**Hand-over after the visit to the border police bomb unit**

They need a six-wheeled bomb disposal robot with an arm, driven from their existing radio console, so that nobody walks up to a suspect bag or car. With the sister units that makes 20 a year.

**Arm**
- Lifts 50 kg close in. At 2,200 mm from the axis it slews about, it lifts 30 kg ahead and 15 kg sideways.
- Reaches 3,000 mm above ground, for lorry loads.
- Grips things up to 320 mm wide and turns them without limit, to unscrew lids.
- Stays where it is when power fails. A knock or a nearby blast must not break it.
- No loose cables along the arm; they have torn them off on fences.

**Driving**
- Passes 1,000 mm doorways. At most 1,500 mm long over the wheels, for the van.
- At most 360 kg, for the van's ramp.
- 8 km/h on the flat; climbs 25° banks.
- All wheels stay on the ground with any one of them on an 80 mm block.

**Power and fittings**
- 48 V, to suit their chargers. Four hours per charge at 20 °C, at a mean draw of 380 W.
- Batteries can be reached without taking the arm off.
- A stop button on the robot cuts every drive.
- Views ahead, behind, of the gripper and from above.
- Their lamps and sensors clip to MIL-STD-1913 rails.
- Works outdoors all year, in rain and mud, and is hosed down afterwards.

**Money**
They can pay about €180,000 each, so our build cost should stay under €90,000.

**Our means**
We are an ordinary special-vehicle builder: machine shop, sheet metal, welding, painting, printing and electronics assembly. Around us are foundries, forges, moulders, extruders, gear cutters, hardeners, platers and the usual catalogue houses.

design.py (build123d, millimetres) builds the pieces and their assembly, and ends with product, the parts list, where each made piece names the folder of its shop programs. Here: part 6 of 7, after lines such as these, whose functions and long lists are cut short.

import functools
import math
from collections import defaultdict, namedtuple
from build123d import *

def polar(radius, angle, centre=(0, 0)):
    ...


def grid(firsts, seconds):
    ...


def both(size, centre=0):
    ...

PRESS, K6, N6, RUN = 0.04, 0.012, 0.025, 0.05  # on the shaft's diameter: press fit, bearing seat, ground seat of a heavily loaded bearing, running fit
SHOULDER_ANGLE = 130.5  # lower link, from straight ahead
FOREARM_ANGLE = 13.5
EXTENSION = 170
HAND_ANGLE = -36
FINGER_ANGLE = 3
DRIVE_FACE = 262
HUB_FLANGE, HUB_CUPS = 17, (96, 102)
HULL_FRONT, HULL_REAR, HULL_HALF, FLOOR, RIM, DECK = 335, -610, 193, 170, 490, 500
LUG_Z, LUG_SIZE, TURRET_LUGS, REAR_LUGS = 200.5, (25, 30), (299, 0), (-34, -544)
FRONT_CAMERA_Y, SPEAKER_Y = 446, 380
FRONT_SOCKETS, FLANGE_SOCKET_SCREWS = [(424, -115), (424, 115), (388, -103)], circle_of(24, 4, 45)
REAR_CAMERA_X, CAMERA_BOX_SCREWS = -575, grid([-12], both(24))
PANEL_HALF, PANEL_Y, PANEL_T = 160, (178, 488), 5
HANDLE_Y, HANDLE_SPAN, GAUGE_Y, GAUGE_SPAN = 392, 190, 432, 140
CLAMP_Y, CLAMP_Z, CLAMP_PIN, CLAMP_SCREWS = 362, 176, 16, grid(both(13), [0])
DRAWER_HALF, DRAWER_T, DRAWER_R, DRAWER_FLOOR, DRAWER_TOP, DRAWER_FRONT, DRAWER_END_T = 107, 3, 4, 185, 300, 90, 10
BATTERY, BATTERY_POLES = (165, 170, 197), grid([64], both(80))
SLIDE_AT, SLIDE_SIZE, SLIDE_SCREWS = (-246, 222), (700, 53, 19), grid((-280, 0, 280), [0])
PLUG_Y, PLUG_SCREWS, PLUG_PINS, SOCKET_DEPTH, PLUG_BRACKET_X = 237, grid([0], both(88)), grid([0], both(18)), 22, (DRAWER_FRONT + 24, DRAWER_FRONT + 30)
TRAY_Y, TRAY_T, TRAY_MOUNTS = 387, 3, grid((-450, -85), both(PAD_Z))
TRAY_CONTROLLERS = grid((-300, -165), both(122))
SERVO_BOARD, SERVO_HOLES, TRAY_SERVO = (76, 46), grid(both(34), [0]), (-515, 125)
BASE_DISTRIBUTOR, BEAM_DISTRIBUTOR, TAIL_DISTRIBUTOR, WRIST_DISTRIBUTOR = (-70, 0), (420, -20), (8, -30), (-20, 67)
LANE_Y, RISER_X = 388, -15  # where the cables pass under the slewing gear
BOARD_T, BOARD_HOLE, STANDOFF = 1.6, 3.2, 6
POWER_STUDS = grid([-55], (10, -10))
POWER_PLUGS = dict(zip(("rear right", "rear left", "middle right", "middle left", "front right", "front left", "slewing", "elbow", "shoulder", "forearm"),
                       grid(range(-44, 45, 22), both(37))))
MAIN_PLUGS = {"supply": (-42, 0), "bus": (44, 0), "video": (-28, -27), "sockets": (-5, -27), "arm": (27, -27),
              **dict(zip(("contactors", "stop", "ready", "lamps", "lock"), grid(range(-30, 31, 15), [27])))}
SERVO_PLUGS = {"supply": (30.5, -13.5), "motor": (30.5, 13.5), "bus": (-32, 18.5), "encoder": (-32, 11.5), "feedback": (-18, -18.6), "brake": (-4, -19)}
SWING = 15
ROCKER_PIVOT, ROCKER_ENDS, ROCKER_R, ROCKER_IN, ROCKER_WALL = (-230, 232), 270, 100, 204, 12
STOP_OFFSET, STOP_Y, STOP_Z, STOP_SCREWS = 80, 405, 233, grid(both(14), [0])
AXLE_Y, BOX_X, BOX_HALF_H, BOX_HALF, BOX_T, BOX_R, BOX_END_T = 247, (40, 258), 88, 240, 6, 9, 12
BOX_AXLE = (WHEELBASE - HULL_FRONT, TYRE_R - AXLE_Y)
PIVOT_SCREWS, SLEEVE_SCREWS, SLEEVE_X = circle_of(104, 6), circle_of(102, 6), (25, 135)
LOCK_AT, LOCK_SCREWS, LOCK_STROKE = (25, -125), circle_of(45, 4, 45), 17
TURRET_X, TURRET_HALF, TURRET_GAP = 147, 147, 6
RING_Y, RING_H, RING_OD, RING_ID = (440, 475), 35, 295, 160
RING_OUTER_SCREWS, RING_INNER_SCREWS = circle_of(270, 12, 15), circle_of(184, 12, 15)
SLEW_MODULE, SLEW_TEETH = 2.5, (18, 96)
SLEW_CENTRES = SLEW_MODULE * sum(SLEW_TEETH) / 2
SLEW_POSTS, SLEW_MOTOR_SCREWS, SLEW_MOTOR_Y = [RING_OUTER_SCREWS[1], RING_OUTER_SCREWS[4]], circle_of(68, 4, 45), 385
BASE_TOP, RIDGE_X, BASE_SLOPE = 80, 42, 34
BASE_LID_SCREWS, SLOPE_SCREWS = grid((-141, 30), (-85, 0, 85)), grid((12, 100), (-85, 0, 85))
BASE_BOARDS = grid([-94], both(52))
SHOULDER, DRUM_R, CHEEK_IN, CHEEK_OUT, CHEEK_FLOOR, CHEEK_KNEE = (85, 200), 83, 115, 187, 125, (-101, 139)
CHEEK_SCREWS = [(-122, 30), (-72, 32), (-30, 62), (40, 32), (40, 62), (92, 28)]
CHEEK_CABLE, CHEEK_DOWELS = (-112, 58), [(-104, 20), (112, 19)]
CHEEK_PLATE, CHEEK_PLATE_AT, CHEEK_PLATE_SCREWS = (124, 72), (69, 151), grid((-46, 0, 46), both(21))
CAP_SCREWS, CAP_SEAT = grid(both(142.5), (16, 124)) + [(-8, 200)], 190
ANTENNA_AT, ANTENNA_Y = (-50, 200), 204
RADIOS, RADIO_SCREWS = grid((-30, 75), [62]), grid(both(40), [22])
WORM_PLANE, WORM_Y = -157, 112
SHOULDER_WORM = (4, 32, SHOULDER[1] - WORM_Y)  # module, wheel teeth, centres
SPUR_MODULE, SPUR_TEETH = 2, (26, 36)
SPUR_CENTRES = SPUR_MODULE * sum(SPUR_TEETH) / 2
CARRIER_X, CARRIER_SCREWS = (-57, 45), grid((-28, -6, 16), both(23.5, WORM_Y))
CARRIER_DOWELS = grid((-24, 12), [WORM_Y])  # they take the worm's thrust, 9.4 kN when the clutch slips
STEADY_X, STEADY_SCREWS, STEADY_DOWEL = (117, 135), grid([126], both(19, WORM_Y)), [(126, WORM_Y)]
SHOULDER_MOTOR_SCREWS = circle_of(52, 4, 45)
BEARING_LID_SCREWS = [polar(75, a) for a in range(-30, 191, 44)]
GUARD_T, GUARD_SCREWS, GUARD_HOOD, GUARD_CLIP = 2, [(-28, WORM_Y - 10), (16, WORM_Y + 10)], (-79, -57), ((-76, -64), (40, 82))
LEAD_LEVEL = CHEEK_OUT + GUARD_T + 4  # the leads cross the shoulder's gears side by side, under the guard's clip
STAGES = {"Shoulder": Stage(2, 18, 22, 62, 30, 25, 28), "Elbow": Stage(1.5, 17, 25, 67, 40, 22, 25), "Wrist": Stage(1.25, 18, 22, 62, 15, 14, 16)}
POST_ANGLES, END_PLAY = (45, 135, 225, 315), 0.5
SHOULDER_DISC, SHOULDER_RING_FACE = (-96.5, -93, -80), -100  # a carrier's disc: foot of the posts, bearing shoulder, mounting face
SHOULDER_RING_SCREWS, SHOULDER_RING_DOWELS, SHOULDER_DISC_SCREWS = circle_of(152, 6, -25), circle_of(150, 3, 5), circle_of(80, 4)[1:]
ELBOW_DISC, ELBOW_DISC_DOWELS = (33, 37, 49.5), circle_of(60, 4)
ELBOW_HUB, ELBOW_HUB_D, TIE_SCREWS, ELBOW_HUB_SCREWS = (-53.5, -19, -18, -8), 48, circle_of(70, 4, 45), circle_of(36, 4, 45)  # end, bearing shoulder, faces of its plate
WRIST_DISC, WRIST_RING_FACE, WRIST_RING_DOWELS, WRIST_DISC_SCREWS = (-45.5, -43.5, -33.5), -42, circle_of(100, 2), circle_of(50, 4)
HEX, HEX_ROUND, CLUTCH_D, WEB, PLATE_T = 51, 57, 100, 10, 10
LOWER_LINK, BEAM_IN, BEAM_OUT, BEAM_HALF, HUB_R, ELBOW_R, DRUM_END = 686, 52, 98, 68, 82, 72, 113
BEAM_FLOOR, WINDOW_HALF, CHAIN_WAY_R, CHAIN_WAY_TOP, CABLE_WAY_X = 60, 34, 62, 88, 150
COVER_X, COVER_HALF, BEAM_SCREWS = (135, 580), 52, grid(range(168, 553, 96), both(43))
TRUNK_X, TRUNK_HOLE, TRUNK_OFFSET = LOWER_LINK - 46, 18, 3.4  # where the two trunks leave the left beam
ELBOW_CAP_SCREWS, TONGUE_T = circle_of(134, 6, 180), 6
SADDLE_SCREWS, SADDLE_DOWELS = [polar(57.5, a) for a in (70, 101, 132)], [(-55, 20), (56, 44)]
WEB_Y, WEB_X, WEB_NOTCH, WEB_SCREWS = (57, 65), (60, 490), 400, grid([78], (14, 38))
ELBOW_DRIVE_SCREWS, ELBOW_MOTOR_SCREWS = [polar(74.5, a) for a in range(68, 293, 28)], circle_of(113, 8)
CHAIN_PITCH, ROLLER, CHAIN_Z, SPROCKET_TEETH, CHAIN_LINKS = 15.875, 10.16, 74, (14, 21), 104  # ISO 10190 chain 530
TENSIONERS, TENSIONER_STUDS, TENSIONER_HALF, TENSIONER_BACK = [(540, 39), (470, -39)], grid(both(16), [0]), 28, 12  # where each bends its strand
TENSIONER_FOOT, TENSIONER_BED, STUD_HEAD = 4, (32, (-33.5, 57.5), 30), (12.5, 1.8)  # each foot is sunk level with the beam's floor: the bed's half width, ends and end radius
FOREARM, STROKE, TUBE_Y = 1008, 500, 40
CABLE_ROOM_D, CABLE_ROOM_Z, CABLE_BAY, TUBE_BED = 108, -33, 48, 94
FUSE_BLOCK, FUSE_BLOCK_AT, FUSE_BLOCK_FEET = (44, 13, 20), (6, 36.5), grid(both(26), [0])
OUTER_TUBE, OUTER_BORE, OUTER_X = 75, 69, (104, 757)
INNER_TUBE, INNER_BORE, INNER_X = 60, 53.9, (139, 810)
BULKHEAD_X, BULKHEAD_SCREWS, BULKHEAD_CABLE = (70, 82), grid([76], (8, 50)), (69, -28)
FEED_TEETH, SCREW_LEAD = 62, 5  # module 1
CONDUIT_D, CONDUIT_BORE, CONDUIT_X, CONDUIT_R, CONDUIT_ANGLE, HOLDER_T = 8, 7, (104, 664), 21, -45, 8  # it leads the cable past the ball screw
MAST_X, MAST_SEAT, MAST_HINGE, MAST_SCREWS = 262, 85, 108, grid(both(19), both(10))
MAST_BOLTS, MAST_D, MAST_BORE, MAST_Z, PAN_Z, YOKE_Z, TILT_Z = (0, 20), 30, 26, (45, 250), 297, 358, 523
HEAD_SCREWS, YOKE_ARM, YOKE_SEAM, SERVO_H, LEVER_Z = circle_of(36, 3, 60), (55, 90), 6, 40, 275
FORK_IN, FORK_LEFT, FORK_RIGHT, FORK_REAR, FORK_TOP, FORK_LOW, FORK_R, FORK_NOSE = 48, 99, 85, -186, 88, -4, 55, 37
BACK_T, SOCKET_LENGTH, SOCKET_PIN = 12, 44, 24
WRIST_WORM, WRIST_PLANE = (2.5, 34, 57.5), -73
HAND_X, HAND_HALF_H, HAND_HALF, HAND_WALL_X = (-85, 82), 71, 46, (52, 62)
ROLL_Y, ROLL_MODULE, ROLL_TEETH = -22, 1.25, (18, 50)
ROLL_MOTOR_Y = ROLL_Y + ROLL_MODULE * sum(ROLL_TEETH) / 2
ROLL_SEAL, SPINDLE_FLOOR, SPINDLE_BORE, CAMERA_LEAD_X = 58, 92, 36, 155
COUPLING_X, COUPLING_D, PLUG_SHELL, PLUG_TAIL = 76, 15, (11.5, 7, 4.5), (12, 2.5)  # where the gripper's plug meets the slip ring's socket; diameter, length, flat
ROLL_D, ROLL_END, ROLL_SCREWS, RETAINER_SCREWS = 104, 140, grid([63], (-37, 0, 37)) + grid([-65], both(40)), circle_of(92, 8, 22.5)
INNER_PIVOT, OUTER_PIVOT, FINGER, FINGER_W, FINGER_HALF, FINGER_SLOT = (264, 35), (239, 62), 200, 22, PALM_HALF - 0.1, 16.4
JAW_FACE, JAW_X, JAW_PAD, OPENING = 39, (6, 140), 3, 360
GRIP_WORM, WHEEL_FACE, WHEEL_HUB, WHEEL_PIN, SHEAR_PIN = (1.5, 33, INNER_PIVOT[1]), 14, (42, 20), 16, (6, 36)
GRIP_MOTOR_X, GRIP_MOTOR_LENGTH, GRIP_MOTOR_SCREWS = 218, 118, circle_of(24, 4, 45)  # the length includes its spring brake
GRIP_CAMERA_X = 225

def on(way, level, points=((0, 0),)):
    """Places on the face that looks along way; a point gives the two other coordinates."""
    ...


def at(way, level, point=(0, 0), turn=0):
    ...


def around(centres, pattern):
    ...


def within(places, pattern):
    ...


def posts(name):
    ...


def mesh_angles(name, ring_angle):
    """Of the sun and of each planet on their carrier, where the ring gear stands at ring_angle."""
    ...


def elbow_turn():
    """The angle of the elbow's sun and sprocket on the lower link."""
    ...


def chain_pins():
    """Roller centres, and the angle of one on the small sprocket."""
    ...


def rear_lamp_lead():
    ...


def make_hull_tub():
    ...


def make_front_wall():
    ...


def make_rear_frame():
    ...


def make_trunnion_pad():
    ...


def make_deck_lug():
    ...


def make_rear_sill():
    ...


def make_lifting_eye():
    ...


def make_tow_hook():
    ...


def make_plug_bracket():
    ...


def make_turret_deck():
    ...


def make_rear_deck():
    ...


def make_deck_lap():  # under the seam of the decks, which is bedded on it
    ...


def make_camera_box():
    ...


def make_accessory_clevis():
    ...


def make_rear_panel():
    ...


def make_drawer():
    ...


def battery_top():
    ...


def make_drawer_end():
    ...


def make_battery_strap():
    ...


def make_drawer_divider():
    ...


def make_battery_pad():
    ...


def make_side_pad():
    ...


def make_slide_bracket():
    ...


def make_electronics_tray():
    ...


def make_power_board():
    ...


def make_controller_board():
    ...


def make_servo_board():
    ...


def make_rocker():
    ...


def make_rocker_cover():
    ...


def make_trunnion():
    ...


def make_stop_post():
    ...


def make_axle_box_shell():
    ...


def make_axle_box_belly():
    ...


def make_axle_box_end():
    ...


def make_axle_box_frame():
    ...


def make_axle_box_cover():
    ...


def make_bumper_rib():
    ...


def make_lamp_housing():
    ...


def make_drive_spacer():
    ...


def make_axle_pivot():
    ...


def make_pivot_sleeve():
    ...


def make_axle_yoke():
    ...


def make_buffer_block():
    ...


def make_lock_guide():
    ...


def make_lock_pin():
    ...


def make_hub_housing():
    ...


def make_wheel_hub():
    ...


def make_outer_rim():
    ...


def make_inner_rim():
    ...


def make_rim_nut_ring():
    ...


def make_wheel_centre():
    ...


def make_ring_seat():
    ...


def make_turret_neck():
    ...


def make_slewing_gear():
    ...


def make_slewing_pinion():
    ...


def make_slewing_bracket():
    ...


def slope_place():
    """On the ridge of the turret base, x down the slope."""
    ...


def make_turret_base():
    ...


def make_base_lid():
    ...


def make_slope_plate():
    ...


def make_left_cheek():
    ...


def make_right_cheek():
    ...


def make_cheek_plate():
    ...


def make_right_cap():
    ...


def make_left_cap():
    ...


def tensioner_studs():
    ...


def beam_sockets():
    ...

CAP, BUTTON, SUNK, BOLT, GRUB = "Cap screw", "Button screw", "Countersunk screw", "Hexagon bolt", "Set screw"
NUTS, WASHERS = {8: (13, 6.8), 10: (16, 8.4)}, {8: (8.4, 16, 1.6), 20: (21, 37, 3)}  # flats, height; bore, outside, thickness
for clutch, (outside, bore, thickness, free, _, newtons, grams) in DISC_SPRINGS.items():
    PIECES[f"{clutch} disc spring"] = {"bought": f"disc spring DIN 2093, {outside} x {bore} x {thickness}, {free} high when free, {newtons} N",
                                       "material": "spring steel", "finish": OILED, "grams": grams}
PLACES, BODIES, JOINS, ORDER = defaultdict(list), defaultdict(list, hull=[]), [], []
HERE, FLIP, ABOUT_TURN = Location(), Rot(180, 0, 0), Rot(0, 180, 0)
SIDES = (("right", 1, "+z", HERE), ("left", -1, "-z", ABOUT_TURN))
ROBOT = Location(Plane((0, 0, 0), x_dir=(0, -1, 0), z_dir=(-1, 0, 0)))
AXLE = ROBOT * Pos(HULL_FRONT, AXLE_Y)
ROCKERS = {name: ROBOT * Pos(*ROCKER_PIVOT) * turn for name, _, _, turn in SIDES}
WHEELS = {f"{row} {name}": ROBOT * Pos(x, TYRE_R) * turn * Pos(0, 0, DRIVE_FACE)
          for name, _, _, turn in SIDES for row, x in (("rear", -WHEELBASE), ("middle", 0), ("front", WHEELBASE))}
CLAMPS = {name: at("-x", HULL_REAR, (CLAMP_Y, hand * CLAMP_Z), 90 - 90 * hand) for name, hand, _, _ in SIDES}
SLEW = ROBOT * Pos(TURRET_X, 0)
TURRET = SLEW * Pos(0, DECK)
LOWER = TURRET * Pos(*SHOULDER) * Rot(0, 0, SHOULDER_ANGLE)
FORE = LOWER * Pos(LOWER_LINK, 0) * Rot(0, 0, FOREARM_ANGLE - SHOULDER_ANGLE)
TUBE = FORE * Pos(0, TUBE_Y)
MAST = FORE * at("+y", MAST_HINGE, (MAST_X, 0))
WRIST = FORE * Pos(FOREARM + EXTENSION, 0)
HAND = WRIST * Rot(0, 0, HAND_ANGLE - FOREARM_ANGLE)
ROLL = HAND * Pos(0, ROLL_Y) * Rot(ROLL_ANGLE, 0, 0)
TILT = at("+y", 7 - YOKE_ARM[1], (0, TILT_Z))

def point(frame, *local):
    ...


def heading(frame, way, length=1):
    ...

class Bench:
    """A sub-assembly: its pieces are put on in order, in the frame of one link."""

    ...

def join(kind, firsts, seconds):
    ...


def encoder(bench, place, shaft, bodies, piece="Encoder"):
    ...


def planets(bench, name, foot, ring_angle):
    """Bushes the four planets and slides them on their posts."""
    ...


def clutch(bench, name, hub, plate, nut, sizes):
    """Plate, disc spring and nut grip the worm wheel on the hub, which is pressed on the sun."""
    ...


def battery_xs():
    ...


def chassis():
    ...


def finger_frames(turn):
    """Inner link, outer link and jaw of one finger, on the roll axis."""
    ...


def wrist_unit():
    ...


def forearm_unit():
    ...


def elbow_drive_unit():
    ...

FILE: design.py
def lower_link_unit():
    link, elbow = Bench("lower link", LOWER, "lower link"), (LOWER_LINK, 0)
    link.plug("Trunk grommet", at("-z", -BEAM_FLOOR, (TRUNK_X, 0)), press=link.put("Left beam"))
    link.block("Distributor", at("-z", -BEAM_FLOOR, BEAM_DISTRIBUTOR))
    saddle = Bench("saddle", LOWER, "lower link")
    saddle.plug("Dowel 12x20", on("+z", BEAM_IN - 12, SADDLE_DOWELS) + on("-z", 12 - BEAM_IN, SADDLE_DOWELS), press=saddle.put("Saddle"))
    for turn in (HERE, FLIP):
        saddle.put("Link web", Pos(0, sum(WEB_Y) / 2) * turn, "+x", 10, [("+y", 50)])
    saddle.screws(BUTTON, 6, 16, on("+y", WEB_Y[1], WEB_SCREWS + [(x, -z) for x, z in WEB_SCREWS]))
    link.fit(saddle, "+z")
    link.screws(CAP, 10, 30, on("-z", -BEAM_FLOOR, SADDLE_SCREWS))
    link.fit(forearm_unit(), "+z")
    link.screws(SUNK, 6, 16, on("-z", -BEAM_FLOOR, around([elbow], ELBOW_HUB_SCREWS)))
    right = Bench("right beam", LOWER, "lower link")
    beam, bed = right.put("Right beam"), BEAM_FLOOR - TENSIONER_FOOT
    right.plug("Sprocket bush", at("+z", BEAM_FLOOR), press=beam)
    right.plug("Press-in stud", on("+z", BEAM_IN + STUD_HEAD[1], tensioner_studs()), back=True, press=beam)
    for (x, y), turn, way in zip(TENSIONERS, (0, 180), ("-y", "+y")):
        right.put("Chain tensioner", at("+z", bed, (x, y), turn) * Pos(0, ROLLER / 2), way, 23, [("+z", 60)])
    right.plug("Washer M8", on("+z", BEAM_FLOOR, tensioner_studs()))
    right.plug("Nut M8", on("+z", BEAM_FLOOR + WASHERS[8][2], tensioner_studs()))
    link.fit(right, "+z")
    link.screws(CAP, 10, 30, on("+z", BEAM_FLOOR, SADDLE_SCREWS))
    link.screws(SUNK, 8, 20, on("+z", BEAM_FLOOR, around([elbow], posts("Elbow"))))
    shaft = link.plug("Elbow shaft", at("+z", 0, elbow, elbow_turn()), 180, body="elbow sun")
    encoder(link, at("-z", -BEAM_FLOOR, elbow), shaft, ("lower link", "elbow sun"), "Elbow encoder")
    wheel = Bench("elbow sprocket", LOWER * at("+z", CHAIN_Z, elbow, elbow_turn()), "elbow sun")
    join("press", wheel.bearing("6207", at("-z", 7), wheel.put("Elbow sprocket", press=shaft), ("elbow sun", "lower link")), ["Elbow planet carrier-1"])
    link.fit(wheel, "+z")
    link.plug("Drive sprocket", at("+z", CHAIN_Z, turn=chain_pins()[1]), body="drive sprocket")
    link.step(link.lay("Elbow chain", Pos(0, 0, CHAIN_Z)), in_place="threaded")
    link.fit(elbow_drive_unit(), "+z")
    link.screws(CAP, 6, 20, on("+z", DRUM_END - 7, ELBOW_DRIVE_SCREWS))
    foot, shoulder, face = SHOULDER_DISC
    carrier = Bench("shoulder planet carrier", LOWER, "lower link")
    disc = carrier.put("Shoulder planet carrier")
    carrier.plug("Dowel 12x20", on("+z", face - 10, posts("Shoulder")), press=disc)
    join("press", carrier.bearing("61821", at("+z", shoulder), ["Shoulder ring gear-1"], ("turret", "lower link")), disc)
    journal = carrier.bearing("61906", at("-z", foot + 9), disc, ("lower link", "shoulder sun"))
    link.fit(carrier, "-z")
    link.screws(CAP, 10, 25, on("-z", foot + 10.5, SHOULDER_DISC_SCREWS))
    planets(link, "Shoulder", foot, -SHOULDER_ANGLE)
    link.put("Shoulder shaft", at("+z", WORM_PLANE, turn=mesh_angles("Shoulder", -SHOULDER_ANGLE)[0]), "-z", body="shoulder sun", press=journal)
    for name, hand, way, _ in SIDES:
        link.put(f"{name.title()} beam cover", HERE, way)
        link.screws(BUTTON, 5, 12, on(way, hand * (BEAM_OUT + 3), BEAM_SCREWS))
        link.plug("Elbow cap", at(way, hand * BEAM_OUT, elbow))
        link.screws(BUTTON, 4, 12, on(way, hand * (BEAM_OUT + 4), around([elbow], ELBOW_CAP_SCREWS)))
    link.plug("Panel socket", on("-z", -BEAM_OUT - 9, beam_sockets()))
    return link


def mast_unit():
    mast = Bench("mast", MAST, "forearm")
    lug = mast.put("Mast lug")
    tube = mast.put("Mast tube", HERE, "+z", glue=lug)
    mast.put("Mast socket", HERE, "+z", glue=tube)
    head = Bench("camera head", MAST, "forearm")
    head.put("Pan housing")
    head.motor("Head servo", Pos(0, 0, YOKE_Z - SERVO_H), "camera yoke", "+z")
    head.screws(CAP, 4, 12, on("-z", PAN_Z + 15, HEAD_SCREWS))
    yoke = Bench("camera yoke", MAST, "camera yoke")
    yoke.plug("Insert M6", at("+x", 33, (0, YOKE_Z + 11)), press=yoke.put("Camera yoke"))
    shaft = yoke.motor("Head servo", TILT, "camera", "+y")
    yoke.screws(BUTTON, 4, 12, within([TILT], on("-z", -5.5, HEAD_SCREWS)))
    yoke.plug("Zoom camera", TILT * Pos(0, 0, SERVO_H), body="camera", press=shaft)
    head.fit(yoke, "+z")
    head.screws(GRUB, 6, 30, on("+x", 34, [(0, YOKE_Z + 11)]), "camera yoke")
    mast.fit(head, "+z")
    mast.plug("Clamping lever", at("-y", -(20 - RUN) / 2, (0, LEVER_Z), 70))
    return mast


# ---------------------------------------------------------------- turret
def worm_unit():
    unit, bodies = Bench("shoulder worm unit", TURRET, "turret"), ("turret", "shoulder worm")
    line, motor, turn = (WORM_Y, WORM_PLANE), (WORM_Y - SPUR_CENTRES, WORM_PLANE), 180 / SPUR_TEETH[0]
    rear, front = CARRIER_X
    carrier = unit.put("Worm carrier")
    unit.plug("Dowel 10x20", on("+z", -CHEEK_FLOOR - 10, CARRIER_DOWELS), press=carrier)
    cones = unit.bearing("30205", at("+x", front - 16.25, line), carrier, bodies)
    worm = unit.plug("Shoulder worm", at("+x", SHOULDER[0], line), 150, body="shoulder worm")
    join("press", cones + unit.bearing("30205", at("-x", rear + 16.25, line), carrier, bodies), worm)
    unit.put("Parallel key 8x16", at("+x", SHOULDER[0] - 152, line) * Pos(12.5, 0), "+y", body="shoulder worm", press=worm)
    unit.put("Shoulder spur gear", at("+x", rear - 20, line), "-x", body="shoulder worm")
    unit.plug("Washer M20", at("-x", rear - 20, line), body="shoulder worm")
    unit.plug("Slotted nut KM4", at("-x", rear - 23, line), body="shoulder worm")
    shaft = unit.motor("Shoulder motor", at("-x", rear + 12, motor), "shoulder pinion", "+x", 220, turn)
    unit.screws(SUNK, 5, 20, on("-x", rear, around([motor], SHOULDER_MOTOR_SCREWS)))
    unit.plug("Shoulder pinion", at("-x", rear - 2, motor, turn), body="shoulder pinion", press=shaft)
    steady = Bench("worm steady", TURRET, "turret")
    block = steady.put("Worm steady")
    steady.plug("Needle bearing", at("+x", STEADY_X[0] + 1, line), press=block)
    steady.plug("Dowel 8x20", on("+z", -CHEEK_FLOOR - 10, STEADY_DOWEL), press=block)
    unit.fit(steady, "+x")
    unit.put("Shoulder worm wheel", at("+z", WORM_PLANE, SHOULDER, -90), "+y", body="shoulder sun")  # its throat lies on the worm, and both are pushed in together from the left
    return unit


def arm_unit():
    arm, bodies = Bench("arm", TURRET, "turret"), ("turret", "lower link")
    axis = functools.partial(at, point=SHOULDER)
    base = Bench("turret base", TURRET, "turret")
    base.plug("Dowel 8x20", on("+z", CHEEK_IN - 10, CHEEK_DOWELS) + on("-z", 10 - CHEEK_IN, CHEEK_DOWELS), press=base.put("Turret base"))
    base.board("Servo board", SERVO_HOLES, on("+y", 20, BASE_BOARDS))
    base.block("Distributor", at("+y", 20, BASE_DISTRIBUTOR))
    base.put("Base lid", HERE, "+y")
    base.put("Slope plate", slope_place(), "+y")
    base.screws(BUTTON, 4, 10, on("+y", BASE_TOP + 2, BASE_LID_SCREWS) + within([slope_place()], on("+y", 2, SLOPE_SCREWS)))
    arm.fit(base)
    cheek = arm.put("Left cheek", HERE, "-z")
    arm.screws(SUNK, 8, 25, on("-z", -CHEEK_FLOOR, CHEEK_SCREWS))
    arm.plug("Dowel 8x20", on("+z", -CHEEK_FLOOR, around([SHOULDER], SHOULDER_RING_DOWELS)), press=cheek)
    ring = arm.plug("Shoulder ring gear", axis("+z", 0))
    arm.screws(CAP, 5, 16, on("+z", SHOULDER_RING_FACE - 8, around([SHOULDER], SHOULDER_RING_SCREWS)))
    arm.plug("Felt ring", axis("+z", SHOULDER_RING_FACE), glue=ring)
    arm.fit(lower_link_unit(), "+z", 140)
    right = Bench("right cheek", TURRET, "turret")
    join("press", right.bearing("61820", axis("-z", CHEEK_IN + 70), right.put("Right cheek"), bodies, travel=90), ["Elbow drive housing-1"])
    arm.fit(right, "+z", 140)
    arm.screws(SUNK, 8, 25, on("+z", CHEEK_FLOOR, CHEEK_SCREWS))
    arm.plug("Radio", on("+z", CHEEK_FLOOR, RADIOS), 80)
    arm.screws(CAP, 4, 12, on("+z", CHEEK_FLOOR + 4, around(RADIOS, RADIO_SCREWS)))
    hub = axis("+z", WORM_PLANE, turn=SHOULDER_ANGLE + mesh_angles("Shoulder", -SHOULDER_ANGLE)[0])
    arm.put("Shoulder clutch hub", hub, "-z", 120, body="shoulder sun", press=["Shoulder shaft-1"])
    arm.fit(worm_unit(), "-z")
    arm.screws(CAP, 8, 70, on("-z", -CHEEK_OUT, CARRIER_SCREWS))
    arm.screws(CAP, 6, 60, on("-z", -CHEEK_FLOOR - 50, STEADY_SCREWS))
    clutch(arm, "Shoulder", hub, "Clutch plate", "Slotted nut KM10", (WEB, PLATE_T))
    lid = Bench("shoulder lid", TURRET * axis("+z", WORM_PLANE), "turret")
    join("press", lid.bearing("6006", at("+z", -54), lid.put("Bearing lid"), ("turret", "shoulder sun")), ["Shoulder shaft-1"])
    arm.fit(lid, "-z")
    arm.screws(CAP, 5, 16, on("-z", -CHEEK_OUT - 6, around([SHOULDER], BEARING_LID_SCREWS)))
    arm.put("Shoulder guard", HERE, "-z")
    arm.screws(BUTTON, 4, 10, on("-z", -CHEEK_OUT - GUARD_T, GUARD_SCREWS))
    encoder(arm, axis("-z", WORM_PLANE - 60), ["Shoulder shaft-1"], ("turret", "shoulder sun"))
    plates = [at(way, x, (CHEEK_PLATE_AT[0], z)) for way, x in (("+x", TURRET_HALF), ("-x", -TURRET_HALF)) for z in both(CHEEK_PLATE_AT[1])]
    arm.plug("Cheek plate", plates)
    arm.screws(BUTTON, 4, 10, within(plates, on("+z", 3, CHEEK_PLATE_SCREWS)))
    return arm


def slewing_unit():
    ring, motor = Bench("turret", SLEW, "hull"), (0, SLEW_CENTRES)
    ring.unit("Slewing outer ring", "Slewing inner ring", at("+y", RING_Y[0]), ("hull", "turret"))
    housing = ring.plug("Ring seat", at("+y", RING_Y[1]))
    ring.plug("Turret neck", at("+y", RING_Y[1]), body="turret")
    ring.plug("Shaft seal 200", at("+y", RIM - 13), press=housing)
    ring.put("Turret deck", Pos(-TURRET_X, 0), "+y")
    ring.screws(SUNK, 10, 40, on("+y", DECK, RING_OUTER_SCREWS))
    ring.fit(arm_unit(), "+y")
    ring.put("Slewing gear", at("+y", RING_Y[0] - 31), "-y", body="turret")
    ring.screws(CAP, 10, 110, on("-y", RING_Y[0] - 31, RING_INNER_SCREWS), "turret")
    drive, turn = Bench("slewing drive", SLEW, "hull"), 90 + 180 / SLEW_TEETH[0]
    drive.put("Slewing bracket")
    shaft = drive.motor("Slewing motor", at("+y", SLEW_MOTOR_Y, motor), "slewing pinion", "-y", 70, turn)
    drive.screws(CAP, 6, 20, on("+y", SLEW_MOTOR_Y + 12, around([motor], SLEW_MOTOR_SCREWS)))
    drive.plug("Slewing pinion", at("+y", SLEW_MOTOR_Y + 22, motor, turn), body="slewing pinion", press=shaft)
    ring.fit(drive, "-y")
    ring.screws(CAP, 10, 70, on("-y", SLEW_MOTOR_Y, SLEW_POSTS))
    return ring


def lay_out():
    """Final assembly: the arm goes on the chassis, then the drawer's clamps, caps, wrist and mast."""
    robot = chassis()
    robot.fit(slewing_unit(), "+y", 330)
    robot.screws(BUTTON, 8, 25, on("+y", DECK, grid(TURRET_LUGS, both(LUG_Z))))
    for name, place in CLAMPS.items():
        robot.unit("Clamp base", "Clamp lever", place, ("hull", f"{name} clamp"), "-x")
        robot.screws(CAP, 5, 12, within([place], on("+z", 3, CLAMP_SCREWS)))
    robot.frame, robot.body = TURRET, "turret"
    for name, hand, way, _ in SIDES:
        cap, foot = robot.put(f"{name.title()} cap", HERE, way), at("+y", ANTENNA_Y, (ANTENNA_AT[0], hand * ANTENNA_AT[1]))
        robot.screws(BUTTON, 4, 10, on(way, hand * CAP_SEAT, CAP_SCREWS))
        robot.plug("Insert M12", foot, press=cap)
        robot.plug("Antenna", foot)
    robot.frame, robot.body = WRIST, "slide"
    robot.fit(wrist_unit(), "+x")
    robot.plug("Dowel 8x80", at("+z", -40, (FORK_REAR - BACK_T - SOCKET_PIN, TUBE_Y)), 140, press=["Tube socket-1", "Inner tube-1"])
    robot.frame, robot.body = MAST, "forearm"
    robot.put("Mast foot", HERE, "+z")
    robot.screws(CAP, 5, 12, on("+z", MAST_SEAT - MAST_HINGE + 6, MAST_SCREWS))
    robot.fit(mast_unit(), "+z")
    robot.screws(CAP, 8, 30, on("+y", 16, grid([0], MAST_BOLTS)))
    ORDER.extend(robot.steps)


# ================================================================ cables
def run(body, frame, *corners):
    return [(body, (frame * Pos(*corner)).position) for corner in corners]


def on_copy(name, *corners):
    piece, k = name.rsplit("-", 1)
    return run(next(body for body, names in BODIES.items() if name in names), PLACES[piece][int(k) - 1], *corners)


def upright(name, spot, foot, top):
    """A lead that stands on a plug or terminal."""
    return on_copy(name, (*spot, foot), (*spot, top))


def servo_lead(k, plug, length):
    """Supply and motor plugs face out of the board's end; the others face up."""
    (_, y), end = SERVO_PLUGS[plug], SERVO_BOARD[0] / 2
    if plug in ("supply", "motor"):
        return on_copy(f"Servo board-{k}", (end, y, 4.6), (end + length, y, 4.6))
    return upright(f"Servo board-{k}", SERVO_PLUGS[plug], BOARD_T, length)


def main_lead(plug, height):
    return upright("Controller board-1", MAIN_PLUGS[plug], BOARD_T, height)


def power_lead(plug, height):
    return upright("Power board-1", POWER_PLUGS[plug], BOARD_T, height)


def coil(radius, first, last, start, end):
    """Corners round a helix on the z axis, between two angles."""
    count = round(abs(last - first) / 45)
    return [(*polar(radius / math.cos(math.pi / 8), first + (last - first) * k / count), start + (end - start) * k / count) for k in range(count + 1)]


def cable(d, *runs):
    """Rounds the corners of its way. The last run is given from the cable's end backward."""
    bodies, corners = zip(*[corner for part in (*runs[:-1], runs[-1][::-1]) for corner in part])
    legs = [b - a for a, b in zip(corners, corners[1:])]
    turns = [0, *[math.tan(math.radians(a.get_angle(b)) / 2) for a, b in zip(legs, legs[1:])], 0]
    rooms = [leg.length / max(a + b, 0.001) for leg, a, b in zip(legs, turns, turns[1:])]
    through, last = [], None
    for k, (body, corner) in enumerate(zip(bodies, corners)):
        before, after = max(k - 1, 0), min(k, len(legs) - 1)
        reach = turns[k] * min(3.3 * d if turns[k] > 0.5 else 12 * d, rooms[before], rooms[after])
        for way, sense in ((legs[before].normalized(), -1), (legs[after].normalized(), 1)):
            place = corner + way * sense * reach
            if last is None or (place - last).length > 1:
                through.append([body, [round(v, 1) for v in place], [round(v, 3) for v in way]])
                last = place
    return {"d": d, "finish": "black rubber", "through": through}


def battery_cables():
    drawer, hull = functools.partial(run, "drawer", ROBOT), functools.partial(run, "hull", ROBOT)
    xs = [x + (-1) ** k * BATTERY_POLES[0][0] for k, x in enumerate(battery_xs())]
    z, pole, over, front = BATTERY_POLES[1][1], battery_top() - 8, battery_top() + 14, DRAWER_FRONT + 16
    rows = [cable(8, drawer((xs[k], pole, z)), drawer((xs[k + 1], pole, z))) for k in (0, 2)]
    rows.append(cable(8, drawer((xs[1] - 5, pole, -z), (xs[1] + 20, over, -z)), drawer((xs[2] + 5, pole, -z), (xs[2] - 20, over, -z))))
    for x, foot, lane, pin in ((xs[0], pole + 10, -45, 18), (xs[3], pole - 4, -70, -18)):  # both plus leads start on the pole fuse
        rows.append(cable(8, drawer((x - 5, foot + 4, -z), (x + 20, over, -z + 8), (x + 70, over, lane)), drawer((front - 6, PLUG_Y + 14, pin), (front, over, lane))))
        rows.append(cable(4, drawer((x, foot, -z), (x, over, -z), (x - 40, over, lane - 52)), drawer((HULL_REAR - PANEL_T, GAUGE_Y, pin / 6), (-585, GAUGE_Y, pin / 6), (-585, over, lane - 52))))

    def from_socket(hand, height):
        return hull((PLUG_BRACKET_X[1] + 12, PLUG_Y, 18 * hand), (159, PLUG_Y, 18 * hand), (156, LANE_Y, 30 * hand), (RISER_X, LANE_Y, 30 * hand), (RISER_X, height, 30 * hand))

    return rows + [
        cable(8, from_socket(1, 448), on_copy("Contactor-2", (16, 0, 58), (70, 45, 58))),
        cable(8, on_copy("Contactor-2", (-12, 4, 58)), on_copy("Contactor-1", (-12, -4, 58))),
        cable(8, on_copy("Contactor-1", (16, 0, 58), (120, -50, 58)), upright("Power board-1", POWER_STUDS[0], BOARD_T, 52)),
        cable(8, from_socket(-1, 462), upright("Power board-1", POWER_STUDS[1], BOARD_T, 66)),
        cable(4, upright("Contactor-2", (12, 0), 62, 80), upright("Fuse holder-1", (7, 0), 22, 80)),
        cable(4, upright("Fuse holder-1", (-7, 0), 22, 70), upright("Main switch-1", (2.5, 0), -24, -40)),
        cable(4, upright("Main switch-1", (-2.5, 0), -24, -40), upright("Converter-1", (7, -45), 32, 70)),
        cable(4, upright("Power board-1", POWER_STUDS[1], BOARD_T, 80), upright("Converter-1", (21, -45), 32, 86))]


def hull_cables():
    hull, axle = functools.partial(run, "hull", ROBOT), functools.partial(run, "front axle", AXLE)

    def forward(z, height, x=245):
        return hull((RISER_X, TRAY_Y + height, z), (RISER_X, LANE_Y, z), (x, LANE_Y, z))

    rows = [
        cable(5, upright("Converter-1", (21, 0), 32, 56), main_lead("supply", 50)),
        cable(3, main_lead("stop", 42), upright("Stop switch-1", (0, 0), -44, -62)),
        cable(3, main_lead("ready", 72), upright("Ready lamp-1", (0, 0), -16, -32)),
        cable(4, main_lead("video", 44), upright("Video unit-1", (21, -30), 38, 52)),
        cable(3, main_lead("sockets", 56), upright("Inclinometer-1", (0, 0), 16, 62)),
        cable(4, main_lead("lock", 40), forward(-90, 49, 110), upright("Lock actuator-1", (0, 0), -80, -120)),
        cable(4, upright("Video unit-1", (21, 60), 38, 52), hull((-450, 442, -160), (314, 446, -165)), hull((314, FRONT_CAMERA_Y, -13))),
        cable(4, upright("Video unit-1", (-21, 0), 38, 70), hull((REAR_CAMERA_X + 8, DECK + 12, 0), (REAR_CAMERA_X + 8, 465, 0))),
        cable(3, upright("Video unit-1", (21, 40), 38, 84), forward(-100, 87, 270), upright("Loudspeaker-1", (10, 0), -28, -65)),
        cable(6, power_lead("slewing", 80), hull((-455, 476, 138)), servo_lead(1, "supply", 22)),
        cable(6, servo_lead(1, "motor", 22), hull((-455, 436, 125), (-440, 436, 162), (RISER_X, 436, 162), (RISER_X, 230, SLEW_CENTRES)), hull((TURRET_X - 39, 230, SLEW_CENTRES))),
        *[cable(3, main_lead("contactors", 34), on_copy(f"Contactor-{k}", (0, 23 * hand, 40), (0, 45 * hand, 40))) for k, hand in ((1, -1), (2, 1))]]
    for name, (_, z) in zip(("Flange socket-1", "Flange socket-2", "Panel socket-1"), FRONT_SOCKETS):
        rows.append(cable(3, main_lead("sockets", 60), forward(0.66 * z, 69, 285), upright(name, (0, 0), -8, -32)))
    rows += [cable(3, main_lead("sockets", 70), upright(f"Panel socket-{k}", (0, 0), -8, -28)) for k in range(2, 6)]
    rows += [cable(3, main_lead("lamps", 70), hull((rear_lamp_lead()[0], 466, 150 * hand)), on_copy(f"Lamp housing-{k}", (6, 26, 0), (-8, 26, 0), (-8, -28, 0))) for k, hand in ((1, 1), (2, -1))]
    for name, hand, _, _ in SIDES:
        front, rear, middle = (f"Wheel controller-{k + (hand > 0)}" for k in (1, 3, 5))
        for row, unit, x, end in (("rear", rear, TRAY_CONTROLLERS[0][0], -1), ("middle", middle, TRAY_CONTROLLERS[2][0], 1)):
            rows.append(cable(6, power_lead(f"{row} {name}", 62), upright(unit, (-7, 14 * hand), 34, 68)))
            pivot = ROBOT * Pos(*ROCKER_PIVOT)
            rows.append(cable(8, upright(unit, (-21 * end, 10 * hand), 34, 66), hull((x - 21 * end, 456, 166.5 * hand), (x - 21 * end, 365, 166.5 * hand)),
                              run("hull", pivot, (20 * end, 70, 130 * hand), (0, 4.2 * end, 138 * hand), (0, 4.2 * end, 175 * hand), (end, 1.5 * end, 231.5 * hand), (36 * end, 0, 231.5 * hand)),
                              run(f"{name} rocker", pivot, (185 * end, -17, 229 * hand), (150 * end, -17, 229 * hand), (105 * end, 22, 229 * hand))))
        rows += [
            cable(6, power_lead(f"front {name}", 44), forward(58 * hand, 53), upright(front, (21 * hand, 0), 34, 75)),
            cable(8, upright(front, (-7 * hand, 0), 34, 95), hull((225, AXLE_Y, 4.2 * hand), (HULL_FRONT, AXLE_Y, 4.2 * hand)), axle((190, 0, 4.2 * hand)),
                  axle((*BOX_AXLE, hand * (DRIVE_FACE - 50)), (*BOX_AXLE, 150 * hand))),
            cable(3, main_lead("lamps", 48), forward(44 * hand, 57, 212), hull((212, AXLE_Y + 7.5 * hand, 0), (HULL_FRONT, AXLE_Y + 7.5 * hand, 0)), axle((218, 7.5 * hand, 0)),
                  on_copy(f"Lamp housing-{3 + (hand > 0)}", (6, 26, 0), (-8, 26, 0), (-8, -40, 0))),
            cable(3, main_lead("bus", 46), upright(middle, (7, 14 * hand), 34, 52)),
            cable(3, upright(middle, (7, 14 * hand), 34, 46), upright(rear, (21, 20 * hand), 34, 46)),
            cable(3, upright(middle, (21, 14 * hand), 34, 50), forward(66 * hand, 53, 262), upright(front, (7 * hand, 0), 34, 58))]
    return rows + [cable(3, upright("Wheel controller-4", (21, 20), 34, 76), servo_lead(1, "bus", 70))]

def arm_cables():
    hull, turret, lower, fore = (functools.partial(run, *pair) for pair in (("hull", ROBOT), ("turret", TURRET), ("lower link", LOWER), ("forearm", FORE)))
    slide, hand = functools.partial(run, "slide", WRIST), functools.partial(run, "hand", HAND)
    shoulder = functools.partial(run, "turret", TURRET * Pos(*SHOULDER))

    def slewing_loop(z, height):
        return (hull((RISER_X, TRAY_Y + height, z), (RISER_X, LANE_Y, z), (118, LANE_Y, z), (118, 290, z), (190, 290, z), (190, 350, z), (TURRET_X, 390, z))
                + turret((-8, 0, z)))

    def cheek(side, dx, dy, start=72):
        """From the turret base through a cheek and over its rib."""
        x, y = CHEEK_CABLE[0] + dx, CHEEK_CABLE[1] + dy
        return turret((x, y, start * side), (x, y, 195 if side > 0 else -LEAD_LEVEL))

    def clipped(lane, end):
        """Across the shoulder guard, under its clip."""
        return turret((GUARD_CLIP[0][0] - 6, lane, -LEAD_LEVEL), (end, lane, -LEAD_LEVEL))

    def shoulder_shaft(dx, dy):
        inlet = functools.partial(run, "turret", TURRET * Pos(*SHOULDER) * Rot(0, 0, 215))
        return inlet((150, dy, -200), (76, dy, -207), (50, dy, -235), (dx, dy, -235)) + lower((-dx, -dy, -68 - abs(dx)), (CABLE_WAY_X, -dy, -68 - abs(dx)))

    def elbow_loop(shift):
        """Passes the grommet, winds round the elbow hub like a clock spring, and leaves by the bay."""
        inlet, radius = 180 + SHOULDER_ANGLE - FOREARM_ANGLE, 33.2 + shift
        return (lower((TRUNK_X - shift, 0, -81 + shift), (TRUNK_X - shift, 0, -40))
                + fore(*coil(radius, inlet - 70, CABLE_BAY - 295, -46, CABLE_ROOM_Z - 3.5), (*polar(60, CABLE_BAY + shift - 3), -37.5), (46 - shift, 67 + shift, -12)))

    def port(k, x, height, y=0):
        return upright(f"Distributor-{k}", (x, y), 14, height)

    def fused(x, height):
        return upright("Fuse block-1", (x, -2), FUSE_BLOCK[2], height)

    def mouth(k, length):
        return upright(f"Panel socket-{k}", (0, 0), -8, -length)

    telescope, conduit = TUBE * at("+x", 0), polar(CONDUIT_R, CONDUIT_ANGLE)
    helix = coil(20, CONDUIT_ANGLE + 45, CONDUIT_ANGLE + 10 * 360, CONDUIT_X[1] + 22, INNER_X[1] + EXTENSION - 35)  # 1250 of cable over 90 to 590
    mast, head = functools.partial(run, "forearm", MAST), functools.partial(run, "camera yoke", MAST)
    gripper, way = functools.partial(run, "gripper", ROLL), -sum(YOKE_ARM) / 2
    return [
        # trunks through the slewing ring, and the turret
        cable(6, power_lead("shoulder", 56), slewing_loop(-11, 65), turret((-8, 31, -11), (-14, 31, -38)), servo_lead(2, "supply", 5)),
        cable(6, power_lead("elbow", 62), slewing_loop(11, 71), turret((-8, 31, 11), (-14, 31, 65)), servo_lead(3, "supply", 5)),
        cable(5, main_lead("arm", 72), port(1, 8, 78)),
        cable(5, upright("Video unit-1", (-7, -55), 38, 60), port(1, -8, 60)),
        cable(6, port(1, 0, 88), slewing_loop(4, 87), turret((-8, 60, 4)), port(2, 8, 40)),
        cable(5, port(2, 0, 46, 4), turret((-108, 66, 20)), cheek(1, 4, 4), upright("Radio-1", (-10, 0), 26, 70)),
        cable(3, port(2, 0, 33, -4), servo_lead(3, "bus", 27)),
        cable(3, servo_lead(3, "bus", 18), servo_lead(2, "bus", 18)),
        cable(4, upright("Radio-1", (30, -15), 26, 45), upright("Radio-2", (-30, -15), 26, 45)),
        cable(3, upright("Radio-1", (0, 15), 26, 60), upright("Antenna-1", (0, 0), -14, -70)),
        cable(3, upright("Antenna-2", (0, 0), -14, -100), (cheek(-1, -5, 8) + clipped(73, ANTENNA_AT[0]))[::-1], cheek(1, -5, 8), upright("Radio-2", (0, 15), 26, 70)),
        cable(6, servo_lead(2, "motor", 22), turret((-34, 52, -25), (-107, 52, -25)), cheek(-1, 5, -6), clipped(46, -50), turret((100, 50, -189.8), (20, 52, -195))),
        cable(3, servo_lead(2, "encoder", 26), cheek(-1, -6, -6, 88), clipped(51, -22), turret((-17, 100, -199)), shoulder(*[(*polar(r, 200), z) for r, z in ((42, -221), (62, -221), (78, -206))])),
        cable(6, servo_lead(3, "motor", 22), turret((-34, 53, 0), (-108, 53, 0)), cheek(1, 4, -5), shoulder(*coil(62, 270, 495, 195, 202)),
              run("lower link", TURRET * Pos(*SHOULDER), (*polar(48, 850), 210), *coil(58, 810, 540, 210, 203))),
        # through the shoulder shaft and the left beam
        cable(3, servo_lead(3, "encoder", 32), cheek(-1, -8, 0), clipped(61, -42), shoulder_shaft(-5.5, 0), lower((LOWER_LINK - 30, 20, -64), (LOWER_LINK - 90, 20, -64))),
        cable(6, port(2, -8, 40), turret((-111, 59, -20)), cheek(-1, 0, 0), clipped(56, -39), shoulder_shaft(0, 3.2), on_copy("Distributor-3", (-12, 0, 10.5), (-60, 0, 10.5))),
        cable(3, port(3, 6, 24), mouth(7, 24)),
        cable(3, mouth(7, 24), mouth(8, 24)),
        cable(6, power_lead("forearm", 50), slewing_loop(-4, 59), turret((-8, 70, -4), (-50, 70, -38), (-109, 66, -38)), cheek(-1, 3, 6), clipped(66, -46),
              shoulder_shaft(0, -3.2), elbow_loop(-TRUNK_OFFSET), fore((-70, 67, 14), (-128, 67, 14)), fused(15, 43)),
        cable(6, on_copy("Distributor-3", (12, 0, 10.5), (60, 0, 10.5)), elbow_loop(TRUNK_OFFSET), fore((-60, 68, -10), (-122, 66, -12)), port(4, 8, 37)),
        # forearm and mast; the wrist's lead lies in the conduit and coils ahead of the ball screw
        cable(4, fused(0, 34), fore((-119, 42, 22), (-119, 60, 19.5)), servo_lead(4, "supply", 12.5)),
        cable(5, fused(-15, 38), port(4, -3, 38, 4)),
        cable(6, port(4, -8, 48), fore((-133, 67, -3), (23, 64, -7), (52, *BULKHEAD_CABLE)), run("forearm", telescope, (*polar(40, CONDUIT_ANGLE), 74), (*conduit, 95), (*conduit, CONDUIT_X[1] + 20), *helix[:40]),
              run("slide", telescope, *helix[40:]), slide((-200, 42, -6), (-162, 30, 0), (-162, 23, 74), (-162, 61.5, 73)), servo_lead(7, "supply", 5)),
        cable(4, servo_lead(4, "motor", 20), fore((-40, 67, 8), (26, 67, 11), (50, 68, 27), (96, 68, 27), (96, 5, 28)), fore((96, -8, 16))),
        cable(3, servo_lead(4, "bus", 24), port(4, 3, 28, 4)),
        cable(5, port(4, 0, 42, -3), mouth(6, 38)),
        cable(5, upright("Panel socket-6", (0, 0), 12, 40), fore((120, 98, -22)), mast((-30, 22, -5), *coil(22, 180, 900, 50, 200), (-52, 0, 290)), mast((-22, 0, PAN_Z + 30), (-52, 0, PAN_Z + 30))),
        cable(4, mast((-22, 0, PAN_Z + 35), (-46, 0, PAN_Z + 35), *coil(44, 135, 45, PAN_Z + 32, PAN_Z + 26)), head(*coil(46, 0, -45, PAN_Z + 24, PAN_Z + 22)), head((0, way, TILT_Z - 22), (0, way, PAN_Z + 22))),
        cable(4, head((3, way, TILT_Z - 22), (3, way, TILT_Z - 43), (-110, way, TILT_Z - 43)), run("camera", MAST, (-70, 0, TILT_Z), (-110, 0, TILT_Z))),
        # wrist and gripper
        cable(4, servo_lead(7, "motor", 24), slide((-157, 30, -45)), slide((-153, 37.5, WRIST_PLANE), (-153, 20, WRIST_PLANE))),
        cable(2.5, servo_lead(7, "encoder", 13), slide((-34, 16, 70), (-34, 16, 81))),
        cable(5, servo_lead(7, "supply", 17), slide((-147, 18, 76), (-45, 18, 80), (0, -2, 80)), hand((0, -3, 18), (6, -32, 20), (41, -29, 22)), servo_lead(6, "supply", 19)),
        cable(4, servo_lead(6, "supply", 15), hand((37, -36, 25), (37, 38, 25)), servo_lead(5, "supply", 15)),
        cable(4, servo_lead(5, "motor", 19), hand((41, 37, 13.5))),
        cable(4, servo_lead(6, "motor", 14), hand((36, -33, 5))),
        cable(4, gripper((SPINDLE_FLOOR + PLUG_TAIL[1], 0, 0)), gripper((GRIP_MOTOR_X - GRIP_MOTOR_LENGTH, 0, 0))),
        cable(2, gripper((SPINDLE_FLOOR + PLUG_TAIL[1] + 1, 3.5, 0), (96, 16.5, 0), (CAMERA_LEAD_X, 16.5, 0)), on_copy("Camera box-2", (-10, 25, 0), (CAMERA_LEAD_X - GRIP_CAMERA_X, 25, 0))),
        cable(3, servo_lead(7, "supply", 12), slide((-138, 75, 80), (-50, 75, 78)), on_copy("Distributor-5", (-12, 4, 11))),
        cable(2, servo_lead(7, "bus", 14), port(5, -8, 21)),
        cable(2, port(5, 0, 21), mouth(9, 16)),
        cable(2, port(5, 0, 21), slide((-96, 45, 82), (-122, 44, 80)), mouth(10, 16)),
        cable(2, port(5, 8, 21), slide((0, 5, 82)), hand((0, 4, 25), (8, -22, 24), (8, -22, 4)), hand((HAND_WALL_X[0] - 26, ROLL_Y, 4))),
        cable(2, mouth(9, 22), slide((-162, 32, 55), (-160, 26, -60)), mouth(12, 25)),
        cable(2, on_copy("Panel socket-12", (0, -6, -7.5)), on_copy("Panel socket-11", (0, 6, -7.5)))]


# ================================================================ motion
def joint(name, on_body, frame, way, span=None, moves=None, kind="hinge", **more):
    """span: the ends of the range, counted from the pose as drawn."""
    more.update({"range": [round(v, 2) for v in span]} if span else {})
    return {"name": name, "type": kind, "on": on_body, "moves": moves or name, "at": point(frame), "axis": heading(frame, way), **more}


def copy_on(body, piece):
    return next(name for name in BODIES[body] if name.startswith(piece + "-"))


def finger_angle(gap):
    return math.degrees(math.asin((gap / 2 + JAW_FACE + JAW_PAD - INNER_PIVOT[1]) / FINGER))


def joints():
    elbow, wrist = 180 + FOREARM_ANGLE - SHOULDER_ANGLE, HAND_ANGLE - FOREARM_ANGLE
    rows = [
        joint("turret", "hull", TURRET, "+y", both(200)),
        joint("slewing pinion", "hull", SLEW * Pos(0, SLEW_MOTOR_Y, SLEW_CENTRES), "+y"),
        joint("shoulder", "turret", LOWER, "+z", (-35 - SHOULDER_ANGLE, 185 - SHOULDER_ANGLE), "lower link"),
        joint("shoulder sun", "turret", LOWER * Pos(0, 0, WORM_PLANE), "+z"),
        joint("shoulder worm", "turret", TURRET * Pos(0, WORM_Y, WORM_PLANE), "+x"),
        joint("shoulder pinion", "turret", TURRET * Pos(CARRIER_X[0], WORM_Y - SPUR_CENTRES, WORM_PLANE), "+x"),
        joint("elbow", "lower link", FORE, "+z", (-elbow, 220 - elbow), "forearm"),
        joint("elbow sun", "lower link", FORE * Pos(0, 0, CHAIN_Z), "+z"),
        joint("drive sprocket", "lower link", LOWER * Pos(0, 0, CHAIN_Z), "+z"),
        joint("telescope", "forearm", TUBE * Pos(OUTER_X[1], 0), "+x", (-EXTENSION, STROKE - EXTENSION), "slide", "slide"),
        joint("feed screw", "forearm", TUBE * Pos(BULKHEAD_X[1], 0), "+x"),
        joint("feed pinion", "forearm", TUBE * Pos(BULKHEAD_X[1], -FEED_TEETH), "+x"),
        joint("wrist", "slide", WRIST, "+z", both(110, -wrist), "hand"),
        joint("wrist sun", "slide", WRIST * Pos(0, 0, WRIST_PLANE), "+z"),
        joint("wrist worm", "slide", WRIST * Pos(0, WRIST_WORM[2], WRIST_PLANE), "+x"),
        joint("gripper roll", "hand", ROLL * Pos(ROLL_END, 0), "+x", moves="gripper"),
        joint("roll pinion", "hand", HAND * Pos(HAND_WALL_X[0], ROLL_MOTOR_Y), "+x"),
        joint("grip worm", "gripper", ROLL * Pos(INNER_PIVOT[0], 0), "+x"),
        joint("camera pan", "forearm", MAST * Pos(0, 0, YOKE_Z), "+z", both(180), "camera yoke"),
        joint("camera tilt", "camera yoke", MAST * TILT, "-z", both(90), "camera"),
        joint("front axle", "hull", AXLE * Pos(sum(SLEEVE_X) / 2, 0), "+x", both(SWING), holds_by="load"),
        joint("axle lock", "hull", AXLE * Pos(0, *LOCK_AT), "+x", (0, LOCK_STROKE), "lock pin", "slide"),
        joint("drawer", "hull", ROBOT * Pos(*SLIDE_AT), "-x", (0, 720), kind="slide", comes_out=True,
              after={"right clamp": 90, "left clamp": 90}, holds_by=["Clamp lever-1", "Rear panel-1"])]
    for k, ((name, *_), turn) in enumerate(zip(SIDES, (HERE, FLIP)), 1):
        inner, outer, jaw = (ROLL * frame for frame in finger_frames(turn))
        span = [finger_angle(gap) - FINGER_ANGLE for gap in (0, OPENING)]
        rows += [
            joint("jaws", "gripper", inner, "-y", span, "right finger") if name == "right" else joint("left finger", "gripper", inner, "-y"),
            joint(f"{name} guide link", "gripper", outer, "-y"),
            joint(f"{name} jaw", f"{name} finger", jaw, "-y"),
            joint(f"{name} rocker", "hull", ROCKERS[name] * Pos(0, 0, STOP_Z), "+z", both(SWING), holds_by="load"),
            joint(f"{name} clamp", "hull", ROBOT * CLAMPS[name] * Pos(0, 0, CLAMP_PIN), "+x", (0, 90), holds_by=[f"Clamp base-{k}", f"Clamp lever-{k}"])]
    for name, carrier, frame, (foot, *_) in (("Shoulder", "lower link", LOWER, SHOULDER_DISC), ("Elbow", "lower link", LOWER * Pos(LOWER_LINK, 0), ELBOW_DISC), ("Wrist", "hand", HAND, WRIST_DISC)):
        rows += [joint(f"{name.lower()} planet {k}", carrier, frame * Pos(*post, foot - STAGES[name].width / 2), "+z") for k, post in enumerate(posts(name), 1)]
    for name, frame in WHEELS.items():
        row, hand = name.split()
        rows.append(joint(f"{name} wheel", "front axle" if row == "front" else f"{hand} rocker", frame * Pos(0, 0, HUB_CUPS[0]), "-z" if hand == "right" else "+z"))
    return rows


def stops():
    rows = [("telescope", -EXTENSION, "Tube socket-1", "Tube bush-1"), ("telescope", STROKE - EXTENSION, "Tube tail-1", "Stop sleeve-1"),
            ("front axle", -SWING, "Axle yoke-1", "Axle buffer-1"), ("front axle", SWING, "Axle yoke-1", "Axle buffer-2"),
            ("axle lock", 0, "Lock pin-1", "Lock actuator-1"), ("axle lock", LOCK_STROKE, "Lock pin-1", "Lock guide-1")]
    for k, (name, *_) in enumerate(SIDES, 1):
        rows += [(f"{name} rocker", -SWING, f"Rocker-{k}", f"Rocker stop-{2 * k - 1}"), (f"{name} rocker", SWING, f"Rocker-{k}", f"Rocker stop-{2 * k}"),
                 (f"{name} clamp", 90, f"Clamp lever-{k}", f"Clamp base-{k}")]
    return [{"joint": name, "at": end, "between": pair} for name, end, *pair in rows]


def loops():
    pins = [(name, ROLL * finger_frames(turn)[1] * Pos(FINGER, 0)) for (name, *_), turn in zip(SIDES, (HERE, FLIP))]
    return [{"between": [f"{name} guide link", f"{name} jaw"], "at": point(pin), "axis": heading(pin, "+y")} for name, pin in pins]


def couples():
    rows = [
        ("slewing pinion", "turret", -SLEW_TEETH[1] / SLEW_TEETH[0], "Slewing pinion-1", "Slewing gear-1"),
        ("shoulder worm", "shoulder sun", -SHOULDER_WORM[1], "Shoulder worm-1", "Shoulder worm wheel-1"),
        ("shoulder pinion", "shoulder worm", -SPUR_TEETH[1] / SPUR_TEETH[0], "Shoulder pinion-1", "Shoulder spur gear-1"),
        ("feed pinion", "feed screw", -1, "Feed gear-1", "Feed gear-2"),
        ("wrist worm", "wrist sun", WRIST_WORM[1], "Wrist worm-1", "Wrist worm wheel-1"),
        ("roll pinion", "gripper roll", -ROLL_TEETH[1] / ROLL_TEETH[0], "Roll pinion-1", "Roll gear-1"),
        ("grip worm", "jaws", -GRIP_WORM[1], "Grip worm-1", "Finger wheel-1"),
        ("left finger", "grip worm", -1 / GRIP_WORM[1], "Finger wheel-2", "Grip worm-1")]
    stages = []
    for name, shaft in (("Shoulder", "Shoulder shaft-1"), ("Elbow", "Elbow shaft-1"), ("Wrist", "Wrist drive shaft-1")):
        stage, axis, orbits = STAGES[name], name.lower(), name != "Elbow"  # at the elbow the carrier stands and the ring gear turns
        spin, more = (-1 if orbits else 1) * stage.ring / stage.planet, {"planet": True} if orbits else {}
        stages += [{"follows": f"{axis} planet {k}", "drive": axis, "ratio": spin, "between": [f"{name} planet-{k}", f"{name} ring gear-1"], **more} for k in range(1, len(POST_ANGLES) + 1)]
        drive, ratio = (axis, 1 + stage.ring / stage.sun) if orbits else (f"{axis} planet 1", -stage.planet / stage.sun)
        stages.append({"follows": f"{axis} sun", "drive": drive, "ratio": ratio, "between": [shaft, f"{name} planet-1"], **more})
    return [*stages,
            {"follows": "feed screw", "drive": "telescope", "ratio": -360 / SCREW_LEAD, "between": ["Ball screw-1", "Ball nut-1"], "unit": True},
            {"follows": "drive sprocket", "drive": "elbow sun", "between": ["Drive sprocket-1", "Elbow sprocket-1"], "belt": "Elbow chain-1"},
            *[{"follows": follower, "drive": drive, "ratio": ratio, "between": pair} for follower, drive, ratio, *pair in rows]]


def drives():
    """Worms pass on half the power, gearheads 0.6 to 0.9. A shaken worm can creep, so every axis that lifts or grips has a spring brake."""
    rows = [  # joint, gearmotor, its copy, rated, peak, speed, brake
        ("turret", "Slewing motor", 1, 400, 600, 20, True), ("shoulder", "Shoulder motor", 1, 2100, 2250, 6, True),
        ("elbow", "Elbow motor", 1, 1380, 1540, 15, True), ("telescope", "Feed motor", 1, 2300, 3000, 50, True),
        ("wrist", "Wrist motor", 1, 330, 400, 12, True), ("gripper roll", "Roll motor", 1, 45, 65, 60, True),
        ("jaws", "Grip motor", 1, 136, 200, 6, True), ("camera pan", "Head servo", 1, 3, 6, 60, False), ("camera tilt", "Head servo", 2, 3, 6, 60, False)]
    rows += [(f"{name} wheel", "Wheel motor", copy_on(f"{name} wheel", "Wheel motor shaft").split("-")[1], 36, 130, 750, True) for name in WHEELS]  # 65 for the minutes of a climb
    return [{"joint": "axle lock", "by": ["Lock actuator-1", "Lock actuator rod-1"], "rated": 200, "peak": 300, "speed": 10},
            *[{"joint": name, "by": [f"{motor}-{k}", f"{motor} shaft-{k}"], "rated": rated, "peak": peak, "speed": speed, "brake": brake}
              for name, motor, k, rated, peak, speed, brake in rows]]


if __name__ == "__main__":
    lay_out()
    assembly = Compound(children=[
        *[place * make_hull_tub() for place in PLACES["Hull tub"]],  # Hull tub
        *[place * make_front_wall() for place in PLACES["Front wall"]],  # Front wall
        *[place * make_rear_frame() for place in PLACES["Rear frame"]],  # Rear frame
        *[place * make_trunnion_pad() for place in PLACES["Trunnion pad"]],  # Trunnion pad
        *[place * make_deck_lug() for place in PLACES["Deck lug"]],  # Deck lug
        *[place * make_rear_sill() for place in PLACES["Rear sill"]],  # Rear sill
        *[place * make_lifting_eye() for place in PLACES["Lifting eye"]],  # Lifting eye
        *[place * make_tow_hook() for place in PLACES["Tow hook"]],  # Tow hook
        *[place * make_plug_bracket() for place in PLACES["Plug bracket"]],  # Plug bracket
        *[place * make_turret_deck() for place in PLACES["Turret deck"]],  # Turret deck
        *[place * make_rear_deck() for place in PLACES["Rear deck"]],  # Rear deck
        *[place * make_deck_lap() for place in PLACES["Deck lap"]],  # Deck lap
        *[place * make_camera_box() for place in PLACES["Camera box"]],  # Camera box
        *[place * make_accessory_clevis() for place in PLACES["Accessory clevis"]],  # Accessory clevis
        *[place * make_rear_panel() for place in PLACES["Rear panel"]],  # Rear panel
        *[place * make_drawer() for place in PLACES["Drawer"]],  # Drawer
        *[place * make_drawer_end() for place in PLACES["Drawer end"]],  # Drawer end
        *[place * make_battery_strap() for place in PLACES["Battery strap"]],  # Battery strap
        *[place * make_drawer_divider() for place in PLACES["Drawer divider"]],  # Drawer divider
        *[place * make_battery_pad() for place in PLACES["Battery pad"]],  # Battery pad
        *[place * make_side_pad() for place in PLACES["Side pad"]],  # Side pad
        *[place * make_slide_bracket() for place in PLACES["Slide bracket"]],  # Slide bracket
        *[place * make_electronics_tray() for place in PLACES["Electronics tray"]],  # Electronics tray
        *[place * make_power_board() for place in PLACES["Power board"]],  # Power board
        *[place * make_controller_board() for place in PLACES["Controller board"]],  # Controller board
        *[place * make_servo_board() for place in PLACES["Servo board"]],  # Servo board
        *[place * make_rocker() for place in PLACES["Rocker"]],  # Rocker
        *[place * make_rocker_cover() for place in PLACES["Rocker cover"]],  # Rocker cover
        *[place * make_trunnion() for place in PLACES["Trunnion"]],  # Trunnion
        *[place * make_stop_post() for place in PLACES["Stop post"]],  # Stop post
        *[place * make_axle_box_shell() for place in PLACES["Axle box shell"]],  # Axle box shell
        *[place * make_axle_box_belly() for place in PLACES["Axle box belly"]],  # Axle box belly
        *[place * make_axle_box_end() for place in PLACES["Axle box end"]],  # Axle box end
        *[place * make_axle_box_frame() for place in PLACES["Axle box frame"]],  # Axle box frame
        *[place * make_axle_box_cover() for place in PLACES["Axle box cover"]],  # Axle box cover
        *[place * make_bumper_rib() for place in PLACES["Bumper rib"]],  # Bumper rib
        *[place * make_lamp_housing() for place in PLACES["Lamp housing"]],  # Lamp housing
        *[place * make_drive_spacer() for place in PLACES["Drive spacer"]],  # Drive spacer
        *[place * make_axle_pivot() for place in PLACES["Axle pivot"]],  # Axle pivot
        *[place * make_pivot_sleeve() for place in PLACES["Pivot sleeve"]],  # Pivot sleeve
        *[place * make_axle_yoke() for place in PLACES["Axle yoke"]],  # Axle yoke
        *[place * make_buffer_block() for place in PLACES["Buffer block"]],  # Buffer block
        *[place * make_lock_guide() for place in PLACES["Lock guide"]],  # Lock guide
        *[place * make_lock_pin() for place in PLACES["Lock pin"]],  # Lock pin
        *[place * make_hub_housing() for place in PLACES["Hub housing"]],  # Hub housing
        *[place * make_wheel_hub() for place in PLACES["Wheel hub"]],  # Wheel hub
        *[place * make_outer_rim() for place in PLACES["Outer rim"]],  # Outer rim
        *[place * make_inner_rim() for place in PLACES["Inner rim"]],  # Inner rim
        *[place * make_rim_nut_ring() for place in PLACES["Rim nut ring"]],  # Rim nut ring
        *[place * make_wheel_centre() for place in PLACES["Wheel centre"]],  # Wheel centre
        *[place * make_ring_seat() for place in PLACES["Ring seat"]],  # Ring seat
        *[place * make_turret_neck() for place in PLACES["Turret neck"]],  # Turret neck
        *[place * make_slewing_gear() for place in PLACES["Slewing gear"]],  # Slewing gear
        *[place * make_slewing_pinion() for place in PLACES["Slewing pinion"]],  # Slewing pinion
        *[place * make_slewing_bracket() for place in PLACES["Slewing bracket"]],  # Slewing bracket
        *[place * make_turret_base() for place in PLACES["Turret base"]],  # Turret base
        *[place * make_base_lid() for place in PLACES["Base lid"]],  # Base lid
        *[place * make_slope_plate() for place in PLACES["Slope plate"]],  # Slope plate
        *[place * make_left_cheek() for place in PLACES["Left cheek"]],  # Left cheek
        *[place * make_right_cheek() for place in PLACES["Right cheek"]],  # Right cheek
        *[place * make_cheek_plate() for place in PLACES["Cheek plate"]],  # Cheek plate
        *[place * make_right_cap() for place in PLACES["Right cap"]],  # Right cap
        *[place * make_left_cap() for place in PLACES["Left cap"]],  # Left cap
